Car owners and small garages need a hand wrench for spin-on oil filters. The filter is often tight, oily and still warm, and it sits close to the engine block with hoses or brackets where a straight handle would swing. One wrench has to cover the common small class of filters, loosen and tighten them, and take a fresh bite without any setting by hand. The user must be able to angle the handle clear of the obstacles, and it should stay where it is put.

The tool is sold through car accessory chains, so the price is tight. The maker is a general hand-tool firm. It has machining, forging, welding, plastics moulding, presswork, wire and tube work, cold heading, heat treatment, painting and plating, with outside suppliers for castings, chain, webbing, springs and rubber.

| Need | Target or limit |
|---|---|
| Filter shells | every diameter from 73 to 82.5 mm |
| Hand pull, at the middle of the grip | 250 N |
| Torque on the shell at that pull | at least 30 N m, without slipping on oil, at any handle angle in use |
| Strength | no lasting bend after 500 such pulls |
| Handle angle | at least 90° each way out of the plane of the pull; holds when let go |
| Height taken up along the shell, handle straight | 40 mm at most |
| Thickness when tight, on the half of the shell away from the handle | 4 mm at most |
| Overall length, ready to fit | 240 mm at most |
| Mass | 0.30 kg at most |
| Surroundings | engine oil; shells at up to 80 °C |
| Volume | 100,000 a year |
| Works cost | 3.50 euros at most |

---

The torque sets the scale. 30 N m from 250 N needs an arm of 120 mm from the filter's axis to the middle of the hand. The diameters set the second number: between 82.5 and 73 mm the circumference changes by π × 9.5 = 30 mm, and the tool has to take that up by itself.

A cup that fits the filter's end suits one size, so it is out. A chain adapts, but its plates stand about 8 mm off the shell where I have 4. A thin steel band fits the gap, and its own spring can open it again for the next bite.

**Taking up 30 mm and still squeezing**

One end of the band is fixed in a curved shoe that rests on the shell. A link pivots on the shoe, and the other end of the band hangs on a second pin in that link. Pulling the handle away from the loop swings this draw pin out, tightens the band and then turns the filter. It drives one way, and the user turns it over to tighten.

The distance between the pins is the main choice. At 15 mm the draw pin could move 30 mm only over a full half turn, with hardly any take-up at its ends. At 35 mm the clamping drops by about a quarter. I take 25.5 mm. The largest can is then gripped after about 20° of lever and the smallest after about 95°.

The middle of the grip is 135 mm from the fulcrum. On the largest can the band pulls at about 25 mm from the fulcrum, so its tension is 250 × 135 / 25 = 1.35 kN. On the smallest that arm shrinks to about 15 mm and the tension reaches about 2.26 kN, which sizes the band and the pins.

The band is hard 301 stainless, 0.5 mm thick and 25.4 mm wide. It narrows to 19 mm where it enters the link. At full width the link and the ears round it would spread by 6.4 mm, and the height would go from 34.8 to 41.2 mm, over the limit. The neck carries 2260 / (19 × 0.5) = 238 MPa. Thickness is limited by bending: the pull straightens a neck curved to 46 mm, a strain of 0.25 / 46 = 0.54%. The tension adds 238 / 190,000 = 0.13%, and this steel springs back from only about 0.7%. That is too close to count on, so a 0.4 mm band, at 0.59%, has to be worked through before release. A 0.8 mm band would reach 0.95% and stay bent.

The band's end wraps the draw pin in a teardrop eye, closed by six spot welds on a flat lap. The returning leg carries half the pull, about 190 N a weld.

Half the loop wears a TPU sleeve, 0.9 mm on each face, to hold on oil. I leave the narrow neck bare, because on the smallest can it passes the shoe's tail with only about 0.6 mm to spare, and that with the tail bevelled.

The shoe is 2.5 mm S355, curved to the largest can. Curved to a smaller one, it would stand on its two ends on the large cans. It must take a weld, so it is neither a hardening steel nor hardened. Two ears carry the fulcrum 10 mm above its back.

The pins are shoulder rivets of C10C. The draw pin is loaded across the band's 19 mm between cheeks 22.5 mm apart, middle to middle, which bends it with 1130 × 6.5 = 7.3 N m. At 7 mm that is 218 MPa; at 6 mm it would be 346, too near the 400 MPa or so that headed wire yields at. The fulcrum pin has its supports at most 4.7 mm beside its loads, and 6 mm is enough: 1130 × 4.7 = 5.3 N m, or 250 MPa.

**Getting the handle out of the way**

The handle turns on a rivet square to both pins, 59.5 mm from the fulcrum. The link is one strip folded like a hairpin: its cheeks take the pins, and its closed end forms a barrel round the rivet. The handle frame is a strip bent to a U whose legs straddle the barrel. A solid bar of the same outline would weigh 0.33 kg alone, more than the whole tool may.

A second rivet clamps a spacer between the legs. Drag on the barrel's ends holds the angle. Legs sprung straight onto the barrel would have a nip of about 0.1 mm, which is smaller than the tolerances, so some handles would go slack as the paint wears. I therefore put a spring washer between the barrel and the outer leg, pressed from the band's strip to a dish of 0.25 mm, about the most that this steel springs back from at that size. The spacer is 16 mm long, for the barrel's 15.5 and the washer's 0.5, so the washer is squeezed flat and pushes with about 210 N. If tolerances and wear open the fit by 0.15 mm, it still pushes with about 95 N. At a friction of 0.15, on a radius of about 4.5 mm at each end, that is a drag of 0.13 N m, and the handle's weight needs 0.06. That saves a detent. The spacer is also the end stop, at 134° each way.

The swivel costs torque. At 90° the hand lies beside the swivel, and on the largest can the arm falls from 139 to 63 mm. To keep 120 mm I would have to move the swivel out by 57 mm, and the tool would be 268 mm long. A grip cut by the 28 mm over the limit would be too short for a hand, so I keep the short tool for now and ask the buyer: 268 mm of length, or 16 N m at 90°? The longer link would raise the band's pull by 57 / 135 = 42% and need thicker ears on the shoe, and the link's own strength at 90° would have to be checked again.

**What the price allows**

A forged link with bored holes would be stouter. At 3.50 euros for the whole tool I use strip: shoe, link and frame all come from 2.5 mm sheet in dies that 100,000 a year pay for. Link and frame are C45, hardened to 44 HRC, and bends keep an inside radius of at least 1.5 thicknesses. The barrel's bore is therefore 7.5 mm, and the rivet in it 7.2 mm. Both handle rivets are the same piece. Rivets and spacer are cold formed. The sleeve is moulded over the band, and the grip is a TPE moulding. Strip, wire, granulate and coatings are bought in, but no finished parts.

Welding comes first: the eye, then the band into the shoe by four projections. The sleeve follows, after all the heat. The link goes between the ears with the eye between its cheeks, and both pins are pushed in and rolled. The frame slides over the barrel, the spring washer and the spacer go in, and the two rivets are clinched, the swivel's lightly. The grip is pushed on last, over barbs on the frame's edges.

**Against the brief**

- Diameters: met without the shoe's lining, to be checked again with it. The open loop clears a little over 83 mm, and both end sizes are gripped within the stroke.
- Torque, handle straight: met, 250 N × 0.139 m = 35 N m on the largest can and 46 on the smallest.
- Torque, handle at 90°: missed, 16 to 27 N m.
- Slipping on oil: to be tested. I estimate that it needs friction of 0.18 all round, and 0.27 with the handle at 90°. Oiled steel gives only about 0.1 to 0.15, so the bare band in the shoe falls short: the lining must grip there, and the sleeve make up the rest.
- No lasting bend in 500 pulls: to be tested, with little in hand. On a 73 mm can I estimate 320 MPa at the ear's root against a yield of 355, and slight local yielding at the corner of its relief. With the handle at 90° the link may see 1070 MPa against 1250. The ears need a wider root or thicker sheet, and their reliefs a larger radius. The frame's legs and the swivel rivet, which take 250 N × 75.5 mm = 19 N m, are still to be worked out, as is the thinner band.
- Handle angle: met, 134° each way. Holding it: to be tested. With the fit 0.15 mm loose, I estimate that the spring washer's drag is still about twice what the handle's weight needs.
- Height: met, 34.8 mm over the fulcrum pin's head and tail.
- Thickness away from the handle: met, 2.7 mm at the sleeve's bead.
- Length: met, 211 mm along the handle.
- Mass: met, about 0.25 kg.
- Oil and 80 °C: to be tested on sleeve, grip and the lining that the shoe still needs.
- Volume: not shown. Dies, heading and moulding suit it, but the cycle times of welding, moulding and riveting have to be worked out for 100,000 a year.
- Cost: not costed. One sheet thickness, the shared rivet, strip in place of forgings and the missing detent serve it; the swivel's washer adds a little. Material, machine time and labour must be added up against the 3.50 euros before release.

One weakness lies outside the table. A rigid shoe fits one size, so a full pull can dent a thin 73 mm shell. That matters little on a filter coming off, but a new one should be tightened gently. Dented, it can leak hot oil under pressure. Safe tightening of the small sizes is therefore missed until the shoe has a soft lining that beds on them; its thickness has to be found by test, and both the loop and the neck's room at the shoe's tail must grow to suit. The model that follows doesn't have this lining, which must be in it before release.

design.py (build123d, millimetres) builds the pieces and their assembly, and ends with product, the parts list, where each made piece names the folder of its shop programs. Its other words: bodies: what moves as one, the first standing still; joins: how the copies of a body hold; joints: a tree, each at 0 in the pose drawn; holds_by: the pair that keeps a setting, or hand, or load; flexible: thin and springy; stops: copies that meet at the end of a range; loops: pins that close a linkage; order: each copy with the way it comes from, and how far; show: about six seconds of the product at work; stands: false if it is held, hung or bolted down; set: formed after fitting; in_place: wound, tied or threaded where it sits; limbs: a latch, tab or flap that bends as part of its piece; yearly: how many are made in a year; spec: the ratings, loads, sizes and flows of such a product.

FILE: design.py
"""Swivel-handle band wrench for spin-on oil filters.

Pieces are drawn with the handle along X, Y pointing away from the loop, and the filter's axis along Z.
"""
from math import acos, asin, atan2, cos, degrees, radians, sin, tan

from build123d import *


SHEET = 2.5  # shoe, link and handle frame
PIN_D, PLAY, RIVET_FIT = 6, 0.3, 0.2
DRAFT = 0.5

# Band. Radii are inside; angles run anticlockwise from the handle's direction.
BAND_W, NECK_W, BAND_T = 25.4, 19, 0.5
LOOP_R = 42.7  # open; it grips a spin-on filter can of 82.5 mm after about 20 degrees of lever, one of 73 mm after 95
TOE_FLAT = 1.5  # between the shoe's curve and the loop's
LOOP_END = -45  # from here the neck runs out on a wider arc, and then straight at the draw pin
TAPER_AT, TAPER_L, TAPER_BLEND = 20, 8, 10
EYE_SPLAY, CREASE_R = 14, 4 * BAND_T  # the eye is formed to the teardrop that the pull would make of it
LAP_L, LAP_RUNOUT, LAP_GAP = 11, 2, 0.03  # its lap is flat, in line with the pull and clear of the can, so it doesn't flex
EYE_WELDS, WELD_PITCH, WELD_D = (2, 3), 5, 3.5  # two rows of spot welds
KEYS_AT, KEY_D = (220, 270, 320), 2  # holes through which the sleeve's two layers join

SLEEVE_T, BEAD_D = 0.9, 2.7
SLEEVE_END, SLEEVE_SLANT = 0.5, 11
RESTS_AT, REST_PITCH, REST_D = range(210, 331, 20), 14, 1.5  # marks of the pins that the band lies on in the mould

# Shoe
SHOE_R = 82.5 / 2  # the largest spin-on filter can of the class
SHOE_ARC, SHOE_MID, SHOE_CORNER = 72, 107, 0.6
BEVEL_L, BEVEL_H = 3, 1  # coined on the tail, which the neck passes on the smallest can
PIPS_AT, PIP_PITCH, PIP_D, PIP_H = (6, 20), 10.5, 2.5, 0.4  # weld projections, in degrees from the ears toward the tail
EAR_H, EAR_R, EAR_BEND = 10, 6.5, 1.5 * SHEET
SIDE_PLAY = 1.1  # from each ear to the link, which has to clear the ear's bend
RELIEF_W, RELIEF_L = 2.5, 3

# Link. Lengths are from the fulcrum.
LINK_W, CHEEK_GAP, NOSE_ANGLE = 15.5, 20, 35
DRAW_AT, SWIVEL_AT = 25.5, 59.5
SLOPE, STEP_R, WAIST_R = 40, 4, 4
BARREL_R = 1.5 * SHEET  # the tightest bend that C45 strip takes
BARREL_WRAP = 250

# Handle. Lengths are from the swivel.
WASHER_D, WASHER_BORE = 14, 8  # of the band's strip, pressed to a dish of 0.25 mm; the riveted legs squeeze it flat on the barrel
FRAME_W, FRAME_NOSE, FRAME_CORNER = 16, 11, 3
BARBS, BARB_FIRST, BARB_L, BARB_H = 3, 45, 6, 0.6  # saw teeth on the legs' edges keep an oily grip on
SPACER_AT, SPACER_D = 12.5, 10
GRIP_FROM, GRIP_L, GRIP_WALL, GRIP_EDGE, GRIP_LIP = 27.5, 96, 1.8, 2, 0.8
LEAD_IN = 0.2  # at the grip's mouth; further in, its draft makes it a stretch fit on the frame
NUBS, NUB_FIRST, NUB_PITCH = 4, 36.5, 19
NUB_L, NUB_W, NUB_RAMP, NUB_EDGE = 11.5, 14, 9, 1.5

# Rivets
PIN_HEAD_D, HEAD_H, HEAD_RIM, EDGE_R = 9.5, 1.8, 0.8, 0.3
RIVET_D, RIVET_HEAD_D = 2 * BARREL_R - PLAY, 11  # both handle rivets
DRAW_D = 7  # stouter than the fulcrum pin, as the eye loads it between the cheeks
TENON_D = 4.7  # the pins are clinched against a shoulder, so that their joints stay free
HOLLOW_DEPTH, BORE_RATIO, ROLL_RATIO = 0.6, 0.75, 1.45

HOLE_R, EYE_R = (PIN_D + PLAY) / 2, (DRAW_D + PLAY) / 2
TENON_HOLE_R, RIVET_HOLE_R = (TENON_D + RIVET_FIT) / 2, (RIVET_D + RIVET_FIT) / 2
BEAD_Z = BAND_W / 2 + SLEEVE_T - BEAD_D / 2
CHEEK_Z = CHEEK_GAP / 2 + SHEET
EAR_Z = CHEEK_Z + SIDE_PLAY + SHEET
LINK_MID = LINK_W / 2 - EAR_R
LEG_GAP = LINK_W + BAND_T  # the barrel and the spring washer
LEG_Y = LEG_GAP / 2 + SHEET
GRIP_R = LEG_Y + GRIP_WALL
BOW_AT = GRIP_FROM + GRIP_L - GRIP_R
BARBS_AT = [BARB_FIRST + k * BARB_L for k in range(BARBS)]
SHOE_IN = SHOE_R + BAND_T
SHOE_OUT = SHOE_IN + SHEET
SHOE_TAIL, SHOE_TOE = SHOE_MID - SHOE_ARC / 2, SHOE_MID + SHOE_ARC / 2

# Each rivet: length between head and roll, head, shank, tail.
FULCRUM_PIN = 2 * EAR_Z, PIN_HEAD_D, PIN_D, TENON_D
DRAW_PIN = 2 * CHEEK_Z, PIN_HEAD_D, DRAW_D, TENON_D
HANDLE_RIVET = 2 * LEG_Y, RIVET_HEAD_D, RIVET_D, RIVET_D  # no shoulder, so the clinch squeezes the legs


def polar(radius, angle):
    return Vector(radius, 0).rotate(Axis.Z, angle)


# Places, from the loop's centre.
SHOE_C = polar(LOOP_R - SHOE_R, SHOE_TOE) + polar(TOE_FLAT, SHOE_TOE - 90)
FULCRUM = SHOE_C + polar(SHOE_OUT + EAR_H, SHOE_MID)
DRAW = FULCRUM + (DRAW_AT, LINK_MID)
SWIVEL = FULCRUM + (SWIVEL_AT, LINK_MID + BAND_T / 2)  # the washer is on the outer side only

# The eye's two legs are tangent to its creases and to the pin's hole; the neck's arc to the loop and to the straight.
SPLAY = radians(EYE_SPLAY)
LAP_MID = BAND_T + LAP_GAP / 2
EYE_LEG = ((EYE_R + BAND_T + CREASE_R) * cos(SPLAY) - CREASE_R - LAP_MID) / sin(SPLAY)
STRAIGHT = LAP_RUNOUT + LAP_L + (EYE_R + BAND_T + CREASE_R) * sin(SPLAY) + EYE_LEG * cos(SPLAY)
CHORD = DRAW - polar(LOOP_R, LOOP_END)
NECK_R = (CHORD.length**2 - LAP_MID**2 - STRAIGHT**2) / (2 * (LAP_MID - CHORD.dot(polar(1, LOOP_END))))
NECK_C = polar(LOOP_R - NECK_R, LOOP_END)
NECK_END = degrees(atan2(DRAW.Y - NECK_C.Y, DRAW.X - NECK_C.X) - atan2(STRAIGHT, NECK_R + LAP_MID))

# The link's slopes lead from its cheeks to the waist in front of the barrel.
FLARE = BARREL_WRAP / 2 - 90
WAIST_C = polar(BARREL_R + SHEET + WAIST_R, 90 + FLARE) - polar(SHEET, FLARE)
SLOPE_FOOT = WAIST_C - polar(WAIST_R + SHEET + STEP_R, 90 - SLOPE)
SLOPE_L = (CHEEK_GAP / 2 - STEP_R - SLOPE_FOOT.Y) / sin(radians(SLOPE))
CHEEK_L = EAR_R + SWIVEL_AT + (SLOPE_FOOT - polar(SLOPE_L, -SLOPE)).X

# A bent strip has a start (place and heading of its middle line, thickness) and a run of
# straights (a length) and bends (inside radius and angle, positive to the left).
BAND_START = SHOE_C + polar(SHOE_R + BAND_T / 2, SHOE_TAIL), SHOE_TAIL + 90, BAND_T
LOOP_RUN = [(SHOE_R, SHOE_ARC), TOE_FLAT, (LOOP_R, 360 + LOOP_END - SHOE_TOE)]
EYE_SIDE = [LAP_L, (CREASE_R, EYE_SPLAY), EYE_LEG]
EYE_RUN = [*EYE_SIDE, (EYE_R, -180 - 2 * EYE_SPLAY), *EYE_SIDE[::-1]]
BAND_RUN = [*LOOP_RUN, (NECK_R, NECK_END - LOOP_END), LAP_RUNOUT, *EYE_RUN]

SHOE_START = polar(SHOE_IN + SHEET / 2, 90 - SHOE_ARC / 2), 180 - SHOE_ARC / 2, SHEET

LINK_START = Vector(-EAR_R, SHEET / 2 - CHEEK_Z), 0, SHEET
LINK_LEG = [CHEEK_L, (STEP_R, SLOPE), SLOPE_L, (WAIST_R, -SLOPE - FLARE), SHEET]
LINK_RUN = [*LINK_LEG, (BARREL_R, BARREL_WRAP), *LINK_LEG[::-1]]

FRAME_START = Vector(-FRAME_NOSE, SHEET / 2 - LEG_Y), 0, SHEET
FRAME_LEG = [FRAME_NOSE + BOW_AT, ((LEG_GAP - SHEET) / 2, 90)]  # the legs join in a bow inside the grip
FRAME_RUN = [*FRAME_LEG, SHEET, *FRAME_LEG[::-1]]


def strip_edge(at, heading, thickness, run):
    """The edge view of a bent strip."""
    with BuildSketch() as edge:
        with BuildLine():
            side = polar(thickness / 2, heading + 90)
            Line(at - side, at + side)
            for step in run:
                radius, angle = step if isinstance(step, tuple) else (0, 0)
                chord = (2 * radius + thickness) * sin(radians(abs(angle) / 2)) if angle else step
                to, next_side = at + polar(chord, heading + angle / 2), side.rotate(Axis.Z, angle)
                for ends in ((at + side, to + next_side), (at - side, to - next_side)):
                    if angle:
                        TangentArc(*ends, tangent=polar(1, heading))
                    else:
                        Line(*ends)
                at, side, heading = to, next_side, heading + angle
            Line(at - side, at + side)
        make_face()
    return edge.sketch


def on_arc(radius, angle, centre=Vector()):
    """The plane that touches an arc: X runs along it, Z outward."""
    return Plane(centre + polar(radius, angle), x_dir=polar(1, angle + 90), z_dir=polar(1, angle))


def make_band():
    wide_run = [*LOOP_RUN, (NECK_R, TAPER_AT + degrees(TAPER_L / NECK_R) - LOOP_END)]
    with BuildPart() as band:
        extrude(strip_edge(*BAND_START, wide_run), BAND_W / 2, both=True)
        with BuildSketch(on_arc(NECK_R, TAPER_AT, NECK_C)):  # taper into the neck
            with BuildLine():
                taper = FilletPolyline((-TAPER_L, BAND_W / 2), (-TAPER_L / 2, BAND_W / 2), (TAPER_L / 2, NECK_W / 2),
                                       (2 * TAPER_L, NECK_W / 2), radius=TAPER_BLEND)
                Polyline(taper @ 1, (2 * TAPER_L, BAND_W), (-TAPER_L, BAND_W), taper @ 0)
            make_face()
            mirror(about=Plane.XZ)
        extrude(amount=SHEET, both=True, mode=Mode.SUBTRACT)
        extrude(strip_edge(*BAND_START, BAND_RUN), NECK_W / 2, both=True)
        with BuildSketch(on_arc(NECK_R + BAND_T / 2, NECK_END, NECK_C)):  # weld nuggets
            with Locations((LAP_RUNOUT + WELD_D + WELD_PITCH / 2, 0)), GridLocations(WELD_PITCH, WELD_PITCH, *EYE_WELDS):
                Circle(WELD_D / 2)
        extrude(amount=BAND_T)
        with BuildSketch(*[on_arc(LOOP_R, angle) for angle in KEYS_AT]):
            Circle(KEY_D / 2)
        extrude(amount=SHEET, both=True, mode=Mode.SUBTRACT)
    return band.part


def make_sleeve():
    across = Plane(polar(LOOP_R + BAND_T / 2, LOOP_END), x_dir=(0, 0, 1), z_dir=polar(1, LOOP_END + 90))
    with BuildPart() as sleeve:
        with BuildSketch(across) as profile:
            with Locations((-SLEEVE_T / 2, 0)):
                SlotOverall(BAND_W + SLEEVE_T, BAND_T + 2 * SLEEVE_T)
            with Locations((BEAD_Z, 0)):
                Circle(BEAD_D / 2)
        revolve(axis=-Axis.Z, revolution_arc=180)
        revolve(profile.sketch.faces(), Axis(NECK_C, (0, 0, 1)), TAPER_AT - LOOP_END)
        split(bisect_by=Plane.XZ.rotated((-SLEEVE_SLANT, 0, 0)).offset(-SLEEVE_END))
        with BuildSketch(*[on_arc(LOOP_R + BAND_T / 2, angle) for angle in RESTS_AT]):
            with GridLocations(0, REST_PITCH, 1, 2):
                Circle(REST_D / 2)
        extrude(amount=-BEAD_D, mode=Mode.SUBTRACT)
        add(make_band(), mode=Mode.SUBTRACT)
    return sleeve.part


def shoe_form(wall):
    """The room between the shoe's ears and over its back, grown by wall."""
    with BuildPart() as form:
        with BuildSketch(Plane.XZ):
            with Locations((SHOE_OUT - wall, 0)):
                RectangleRounded(SHOE_R, 2 * (EAR_Z - SHEET + wall), EAR_BEND + wall, align=(Align.MIN, Align.CENTER))
        revolve(axis=Axis.Z, revolution_arc=180)
    return form.part


def pips(radius):
    """Four low cones that point inward from that radius of the shoe."""
    with BuildPart() as cones:
        with Locations(*[on_arc(radius, 90 - angle) for angle in PIPS_AT]), GridLocations(0, PIP_PITCH, 1, 2):
            Cone(PIP_D / 2 - PIP_H, PIP_D / 2 + PIP_H, 2 * PIP_H)
    return cones.part


def shoe_coining():
    """What the punch sinks into the shoe's back: the tail's bevel, and the dimples that raise the projections."""
    with BuildPart() as coining:
        with BuildSketch(on_arc(SHOE_OUT, 90 - SHOE_ARC / 2) * Plane.XZ.location):
            Polygon((-BEVEL_L, 0), (-BEVEL_L, -2 * BEVEL_H), (BEVEL_L, 0), align=None)
        extrude(amount=EAR_Z, both=True)
        add(pips(SHOE_OUT))
    return coining.part


def make_shoe():
    """About its centre of curvature, ears along +Y, tail toward +X."""
    with BuildPart() as shoe:
        add(shoe_form(SHEET))
        add(shoe_form(0), mode=Mode.SUBTRACT)
        with BuildSketch():  # ears
            SlotCenterPoint((0, SHOE_OUT), (0, SHOE_OUT + EAR_H), 2 * EAR_R)
        extrude(amount=EAR_Z, both=True, mode=Mode.INTERSECT)
        with BuildSketch():  # toe and tail
            add(strip_edge(*SHOE_START, [(SHOE_IN, SHOE_ARC)]))
            Rectangle(2 * EAR_R, 3 * SHOE_OUT, mode=Mode.SUBTRACT)
        extrude(amount=BAND_W / 2, both=True)
        ends = shoe.faces().sort_by(Axis.X)
        fillet((ends[0].edges() + ends[-1].edges()).filter_by(Axis.Z, reverse=True), SHOE_CORNER)
        with BuildSketch(Plane.XZ):  # bend reliefs
            with GridLocations(2 * EAR_R + RELIEF_W, BAND_W, 2, 2):
                SlotOverall(2 * RELIEF_L, RELIEF_W, rotation=90)
        extrude(amount=-SHOE_OUT, mode=Mode.SUBTRACT)
        with Locations((0, SHOE_OUT + EAR_H, EAR_Z)):  # shank in the near ear, tenon in the far one
            CounterBoreHole(TENON_HOLE_R, HOLE_R, EAR_Z)
        add(shoe_coining(), mode=Mode.SUBTRACT)
        add(pips(SHOE_IN))  # they melt into the band as it is welded
    return shoe.part


def make_link():
    with BuildPart() as link:
        with BuildSketch(Plane.XZ.offset(-LINK_MID)):
            add(strip_edge(*LINK_START, LINK_RUN))
        extrude(amount=LINK_W / 2, both=True)
        with BuildSketch():  # the nose is round about the fulcrum, and slants up to the back
            with BuildLine():
                nose = CenterArc((0, 0), EAR_R, 90 + NOSE_ANGLE, 180 - NOSE_ANGLE)
                back = PolarLine(nose @ 0, LINK_W, NOSE_ANGLE)
                Polyline(back @ 1, (-LINK_W, LINK_W), (-LINK_W, -LINK_W), (0, -LINK_W), nose @ 1)
            make_face()
        extrude(amount=CHEEK_Z, both=True, mode=Mode.SUBTRACT)
        Hole(HOLE_R)
        with Locations((DRAW_AT, LINK_MID, CHEEK_Z)):  # shank in the near cheek, tenon in the far one
            CounterBoreHole(TENON_HOLE_R, EYE_R, CHEEK_Z)
    return link.part


def make_handle_frame():
    with BuildPart() as frame:
        extrude(strip_edge(*FRAME_START, FRAME_RUN), FRAME_W / 2, both=True)
        fillet(frame.edges().filter_by(Axis.Y).group_by(Axis.X)[0], FRAME_CORNER)
        with BuildSketch(Plane.XZ.offset(LEG_GAP / 2), Plane.XZ.offset(-LEG_Y)):  # barbs
            with Locations(*[(x, FRAME_W / 2) for x in BARBS_AT]):
                Polygon((0, 0), (BARB_L, 0), (0, BARB_H), align=None)
            mirror(about=Plane.XZ)
        extrude(amount=SHEET)
        with Locations(Plane.XZ), Locations((0, 0), (SPACER_AT, 0)):
            Hole(RIVET_HOLE_R)
    return frame.part


def grip_core():
    """The room inside the grip as moulded, before the frame stretches it."""
    with BuildPart() as core:
        with BuildSketch(Plane.YZ.offset(GRIP_FROM)):
            Rectangle(2 * (LEG_Y + LEAD_IN), FRAME_W + 2 * LEAD_IN)
        extrude(amount=BOW_AT + LEG_Y - SHEET / 2 - GRIP_FROM, taper=DRAFT)
        fillet(core.edges().filter_by(Axis.Z).group_by(Axis.X)[-1], LEG_Y - SHEET / 2)
    return core.part


def make_grip():
    with BuildPart() as nub:  # a finger scallop: an oval pad that rises out of the face like a ramp
        with BuildSketch(Plane.XZ.rotated((0, 0, -NUB_RAMP))):
            Ellipse(NUB_L, NUB_W / 2)
        extrude(amount=-2 * NUB_EDGE)
        fillet(nub.faces().sort_by(Axis.Y)[0].edges(), NUB_EDGE)
    with BuildPart() as grip:
        with BuildSketch():
            SlotCenterPoint((0, 0), (BOW_AT, 0), 2 * GRIP_R)
        extrude(amount=FRAME_W / 2 + GRIP_WALL, both=True, taper=DRAFT)
        fillet(grip.faces().filter_by(Axis.Z).edges(), GRIP_EDGE)
        with Locations(*[(NUB_FIRST + k * NUB_PITCH, -GRIP_R) for k in range(NUBS)]):
            add(nub.part)
        split(bisect_by=Plane.YZ.offset(GRIP_FROM))
        fillet(grip.faces().sort_by(Axis.X)[0].edges(), GRIP_LIP)
        add(grip_core(), mode=Mode.SUBTRACT)
    return grip.part


def make_spacer():
    with BuildPart() as spacer:
        Cylinder(SPACER_D / 2, LEG_GAP)
        chamfer(spacer.edges().filter_by(GeomType.CIRCLE), EDGE_R)
        Hole(RIVET_HOLE_R)
    return spacer.part


def make_spring_washer():
    """Flat, as the riveted handle holds it."""
    with BuildPart() as washer:
        Cylinder(WASHER_D / 2, BAND_T)
        Hole(WASHER_BORE / 2)
    return washer.part


def rivet(length, head_d, shank_d, tail_d):
    """A semi-tubular rivet with its tail rolled over, about the middle of its length, head up."""
    top, bore = length / 2, BORE_RATIO * tail_d / 2
    roll = (ROLL_RATIO * tail_d / 2 - bore) / 2
    shoulder = [(shank_d / 2, SHEET - top), (tail_d / 2, SHEET - top)] if tail_d < shank_d else []
    with BuildPart() as part:
        with BuildSketch(Plane.XZ) as half:
            with BuildLine():
                dome = TangentArc((0, top + HEAD_H), (head_d / 2, top + HEAD_RIM), tangent=(1, 0))
                Polyline(dome @ 1, (head_d / 2, top), (shank_d / 2, top), *shoulder, (tail_d / 2, -top))
                under = CenterArc((bore + roll, -top), bore + roll - tail_d / 2, 180, 180)
                over = CenterArc((bore + roll, -top), roll, 180, 180)
                Line(under @ 1, over @ 1)
                Polyline(over @ 0, (0, HOLLOW_DEPTH - top), dome @ 0)
            make_face()
            fillet([v for v in half.vertices() if v.X > bore and v.Y > 0], EDGE_R)
        revolve(axis=Axis.Z)
    return part.part


def make_fulcrum_pin():
    return rivet(*FULCRUM_PIN)


def make_draw_pin():
    return rivet(*DRAW_PIN)


def make_swivel_rivet():
    return rivet(*HANDLE_RIVET)


def make_spacer_rivet():
    return make_swivel_rivet()


LOOP_OUT = LOOP_R + (BAND_T + BEAD_D) / 2
BOW = SWIVEL + (BOW_AT, 0)
LEAN = degrees(asin((GRIP_R - LOOP_OUT) / BOW.length) - atan2(BOW.Y, BOW.X))
LOOP = Pos(0, 0, LOOP_OUT) * Plane.YZ.location * Rot(0, 0, LEAN)
LEVER, EYE, HANDLE = LOOP * Pos(FULCRUM), LOOP * Pos(DRAW), LOOP * Pos(SWIVEL)
CROSSWISE = Rot(-90, 0, 0)

if __name__ == "__main__":
    assembly = Compound(children=[
        LOOP * make_band(),  # Band-1
        LOOP * make_sleeve(),  # Sleeve-1
        LOOP * Pos(SHOE_C) * Rot(0, 0, SHOE_MID - 90) * make_shoe(),  # Shoe-1
        LEVER * make_link(),  # Link-1
        LEVER * make_fulcrum_pin(),  # Fulcrum pin-1
        EYE * make_draw_pin(),  # Draw pin-1
        HANDLE * make_handle_frame(),  # Handle frame-1
        HANDLE * Pos(SPACER_AT, 0) * CROSSWISE * make_spacer(),  # Spacer-1
        HANDLE * Pos(0, (LEG_GAP - BAND_T) / 2) * CROSSWISE * make_spring_washer(),  # Spring washer-1
        HANDLE * CROSSWISE * make_swivel_rivet(),  # Swivel rivet-1
        HANDLE * Pos(SPACER_AT, 0) * CROSSWISE * make_spacer_rivet(),  # Spacer rivet-1
        HANDLE * make_grip(),  # Grip-1
    ])

ALONG, OUTWARD, PINS = LOOP.x_axis.direction, LOOP.y_axis.direction, [1, 0, 0]
# A can ends the lever's stroke. With none in the loop, the link swings from the shoe's tail until its back meets the ears' roots.
LEVER_OPEN = SHOE_MID - 90 - degrees(acos((SHOE_OUT + EAR_R) / (SHOE_OUT + EAR_H)))
LEVER_SHUT = 196
SWIVEL_STOP = 134  # the spacer meets the link's slope
BARE = SLEEVE_END + BAND_W / 2 * tan(radians(SLEEVE_SLANT)) + SLEEVE_T  # the band's two bare ends start here
HAND, HAND_FORCE = HANDLE * Pos(GRIP_FROM + GRIP_L / 2, -GRIP_R), 250

product = {
    "name": "Swivel-handle oil filter wrench",
    "yearly": 100000,
    "pieces": {  # only the link and the frame are hardened and tempered; the shoe stays weldable and the rivets soft
        "Band": {"folder": "band", "material": "stainless spring steel 301", "finish": "#626260 steel", "flexible": True},
        "Sleeve": {"folder": "sleeve", "material": "TPU", "finish": "#dc3c34 plastic"},
        "Shoe": {"folder": "shoe", "material": "structural steel S355", "finish": "#302f2b paint"},
        "Link": {"folder": "link", "material": "steel C45", "finish": "#302f2b paint"},
        "Handle frame": {"folder": "handle_frame", "material": "steel C45", "finish": "#302f2b paint"},
        "Spacer": {"folder": "spacer", "material": "cold-heading steel C10C", "finish": "blackened steel"},
        "Spring washer": {"folder": "spring_washer", "material": "stainless spring steel 301", "finish": "#626260 steel"},
        "Fulcrum pin": {"folder": "fulcrum_pin", "material": "cold-heading steel C10C", "finish": "zinc steel", "set": True},
        "Draw pin": {"folder": "draw_pin", "material": "cold-heading steel C10C", "finish": "zinc steel", "set": True},
        "Swivel rivet": {"folder": "swivel_rivet", "material": "cold-heading steel C10C", "finish": "zinc steel", "set": True},
        "Spacer rivet": {"folder": "swivel_rivet", "material": "cold-heading steel C10C", "finish": "zinc steel", "set": True},
        "Grip": {"folder": "grip", "material": "TPE", "finish": "#2c2b28 plastic"},
    },
    "bodies": {
        "loop": ["Band-1", "Sleeve-1", "Shoe-1", "Fulcrum pin-1"],
        "link": ["Link-1", "Draw pin-1"],
        "handle": ["Handle frame-1", "Spacer-1", "Spring washer-1", "Swivel rivet-1", "Spacer rivet-1", "Grip-1"],
    },

    "joins": [
        ["Band-1", "Shoe-1", "weld"],  # four projection welds, where the can presses the band onto the shoe and keeps it from peeling
        ["Sleeve-1", "Band-1", "overmould"],
        ["Fulcrum pin-1", "Shoe-1", "stake"],
        ["Draw pin-1", "Link-1", "stake"],
        ["Swivel rivet-1", "Handle frame-1", "stake"],
        ["Spacer rivet-1", "Handle frame-1", "stake"],
        ["Grip-1", "Handle frame-1", "press"],  # stretched over the barbs
    ],
    "limbs": [
        {"name": "shoe end", "of": "Band-1", "with": ["Shoe-1", "Fulcrum pin-1"],
         "box": [[-2 * LOOP_R, BARE, -BAND_W], [SHOE_C.X + polar(SHOE_OUT, SHOE_TAIL).X, SHOE_C.Y + SHOE_OUT, BAND_W]],
         "at": (LOOP * Pos(-LOOP_R, BARE)).position, "axis": PINS, "range": [-45, 1]},
        {"name": "eye end", "of": "Band-1",
         "box": [[0, BARE, -BAND_W], [2 * LOOP_R, 2 * LOOP_R, BAND_W]],
         "at": (LOOP * Pos(NECK_C.X + NECK_R, BARE)).position, "axis": PINS, "range": [-9, 30]},
    ],
    "joints": [
        {"name": "lever", "type": "hinge", "on": "shoe end", "moves": "link", "at": LEVER.position, "axis": PINS,
         "range": [LEVER_OPEN, LEVER_SHUT], "holds_by": "hand"},
        {"name": "swivel", "type": "hinge", "on": "link", "moves": "handle", "at": HANDLE.position, "axis": OUTWARD,
         "range": [-SWIVEL_STOP, SWIVEL_STOP], "holds_by": ["Handle frame-1", "Link-1"]},  # the spring washer presses the inner leg onto the barrel
    ],
    "loops": [{"between": ["link", "eye end"], "at": EYE.position, "axis": PINS}],

    "stops": [
        *[{"joint": "lever", "at": at, "between": ["Link-1", "Shoe-1"]} for at in (LEVER_OPEN, LEVER_SHUT)],
        *[{"joint": "swivel", "at": at, "between": ["Spacer-1", "Link-1"]} for at in (-SWIVEL_STOP, SWIVEL_STOP)],
    ],
    "order": [
        {"put": ["Band-1"]},
        {"put": ["Shoe-1"], "from": PINS, "travel": 40},
        {"put": ["Sleeve-1"], "in_place": "poured"},  # injection moulded onto the welded band
        {"put": ["Link-1"], "from": OUTWARD, "travel": 30},
        {"put": ["Fulcrum pin-1", "Draw pin-1"], "from": PINS, "travel": 40},
        {"put": ["Handle frame-1"], "from": ALONG, "travel": 30},  # its legs stand a little open until they are riveted
        {"put": ["Spring washer-1", "Spacer-1"], "from": PINS, "travel": 20},
        {"put": ["Swivel rivet-1", "Spacer rivet-1"], "from": OUTWARD, "travel": 30},
        {"put": ["Grip-1"], "from": ALONG, "travel": 100},
    ],
    "show": [
        {"move": {"lever": 75}, "seconds": 1.5},
        {"move": {"lever": 0}, "seconds": 1},
        {"move": {"swivel": 70}, "seconds": 1},
        {"move": {"lever": 60}, "seconds": 1},
        {"move": {"swivel": -70}, "seconds": 1},
        {"move": {"lever": 0, "swivel": 0}, "seconds": 1},
    ],
    "stands": False,
    "spec": {"loads": [{"on": "Grip-1", "newtons": HAND_FORCE, "way": OUTWARD, "at": HAND.position}]},
}
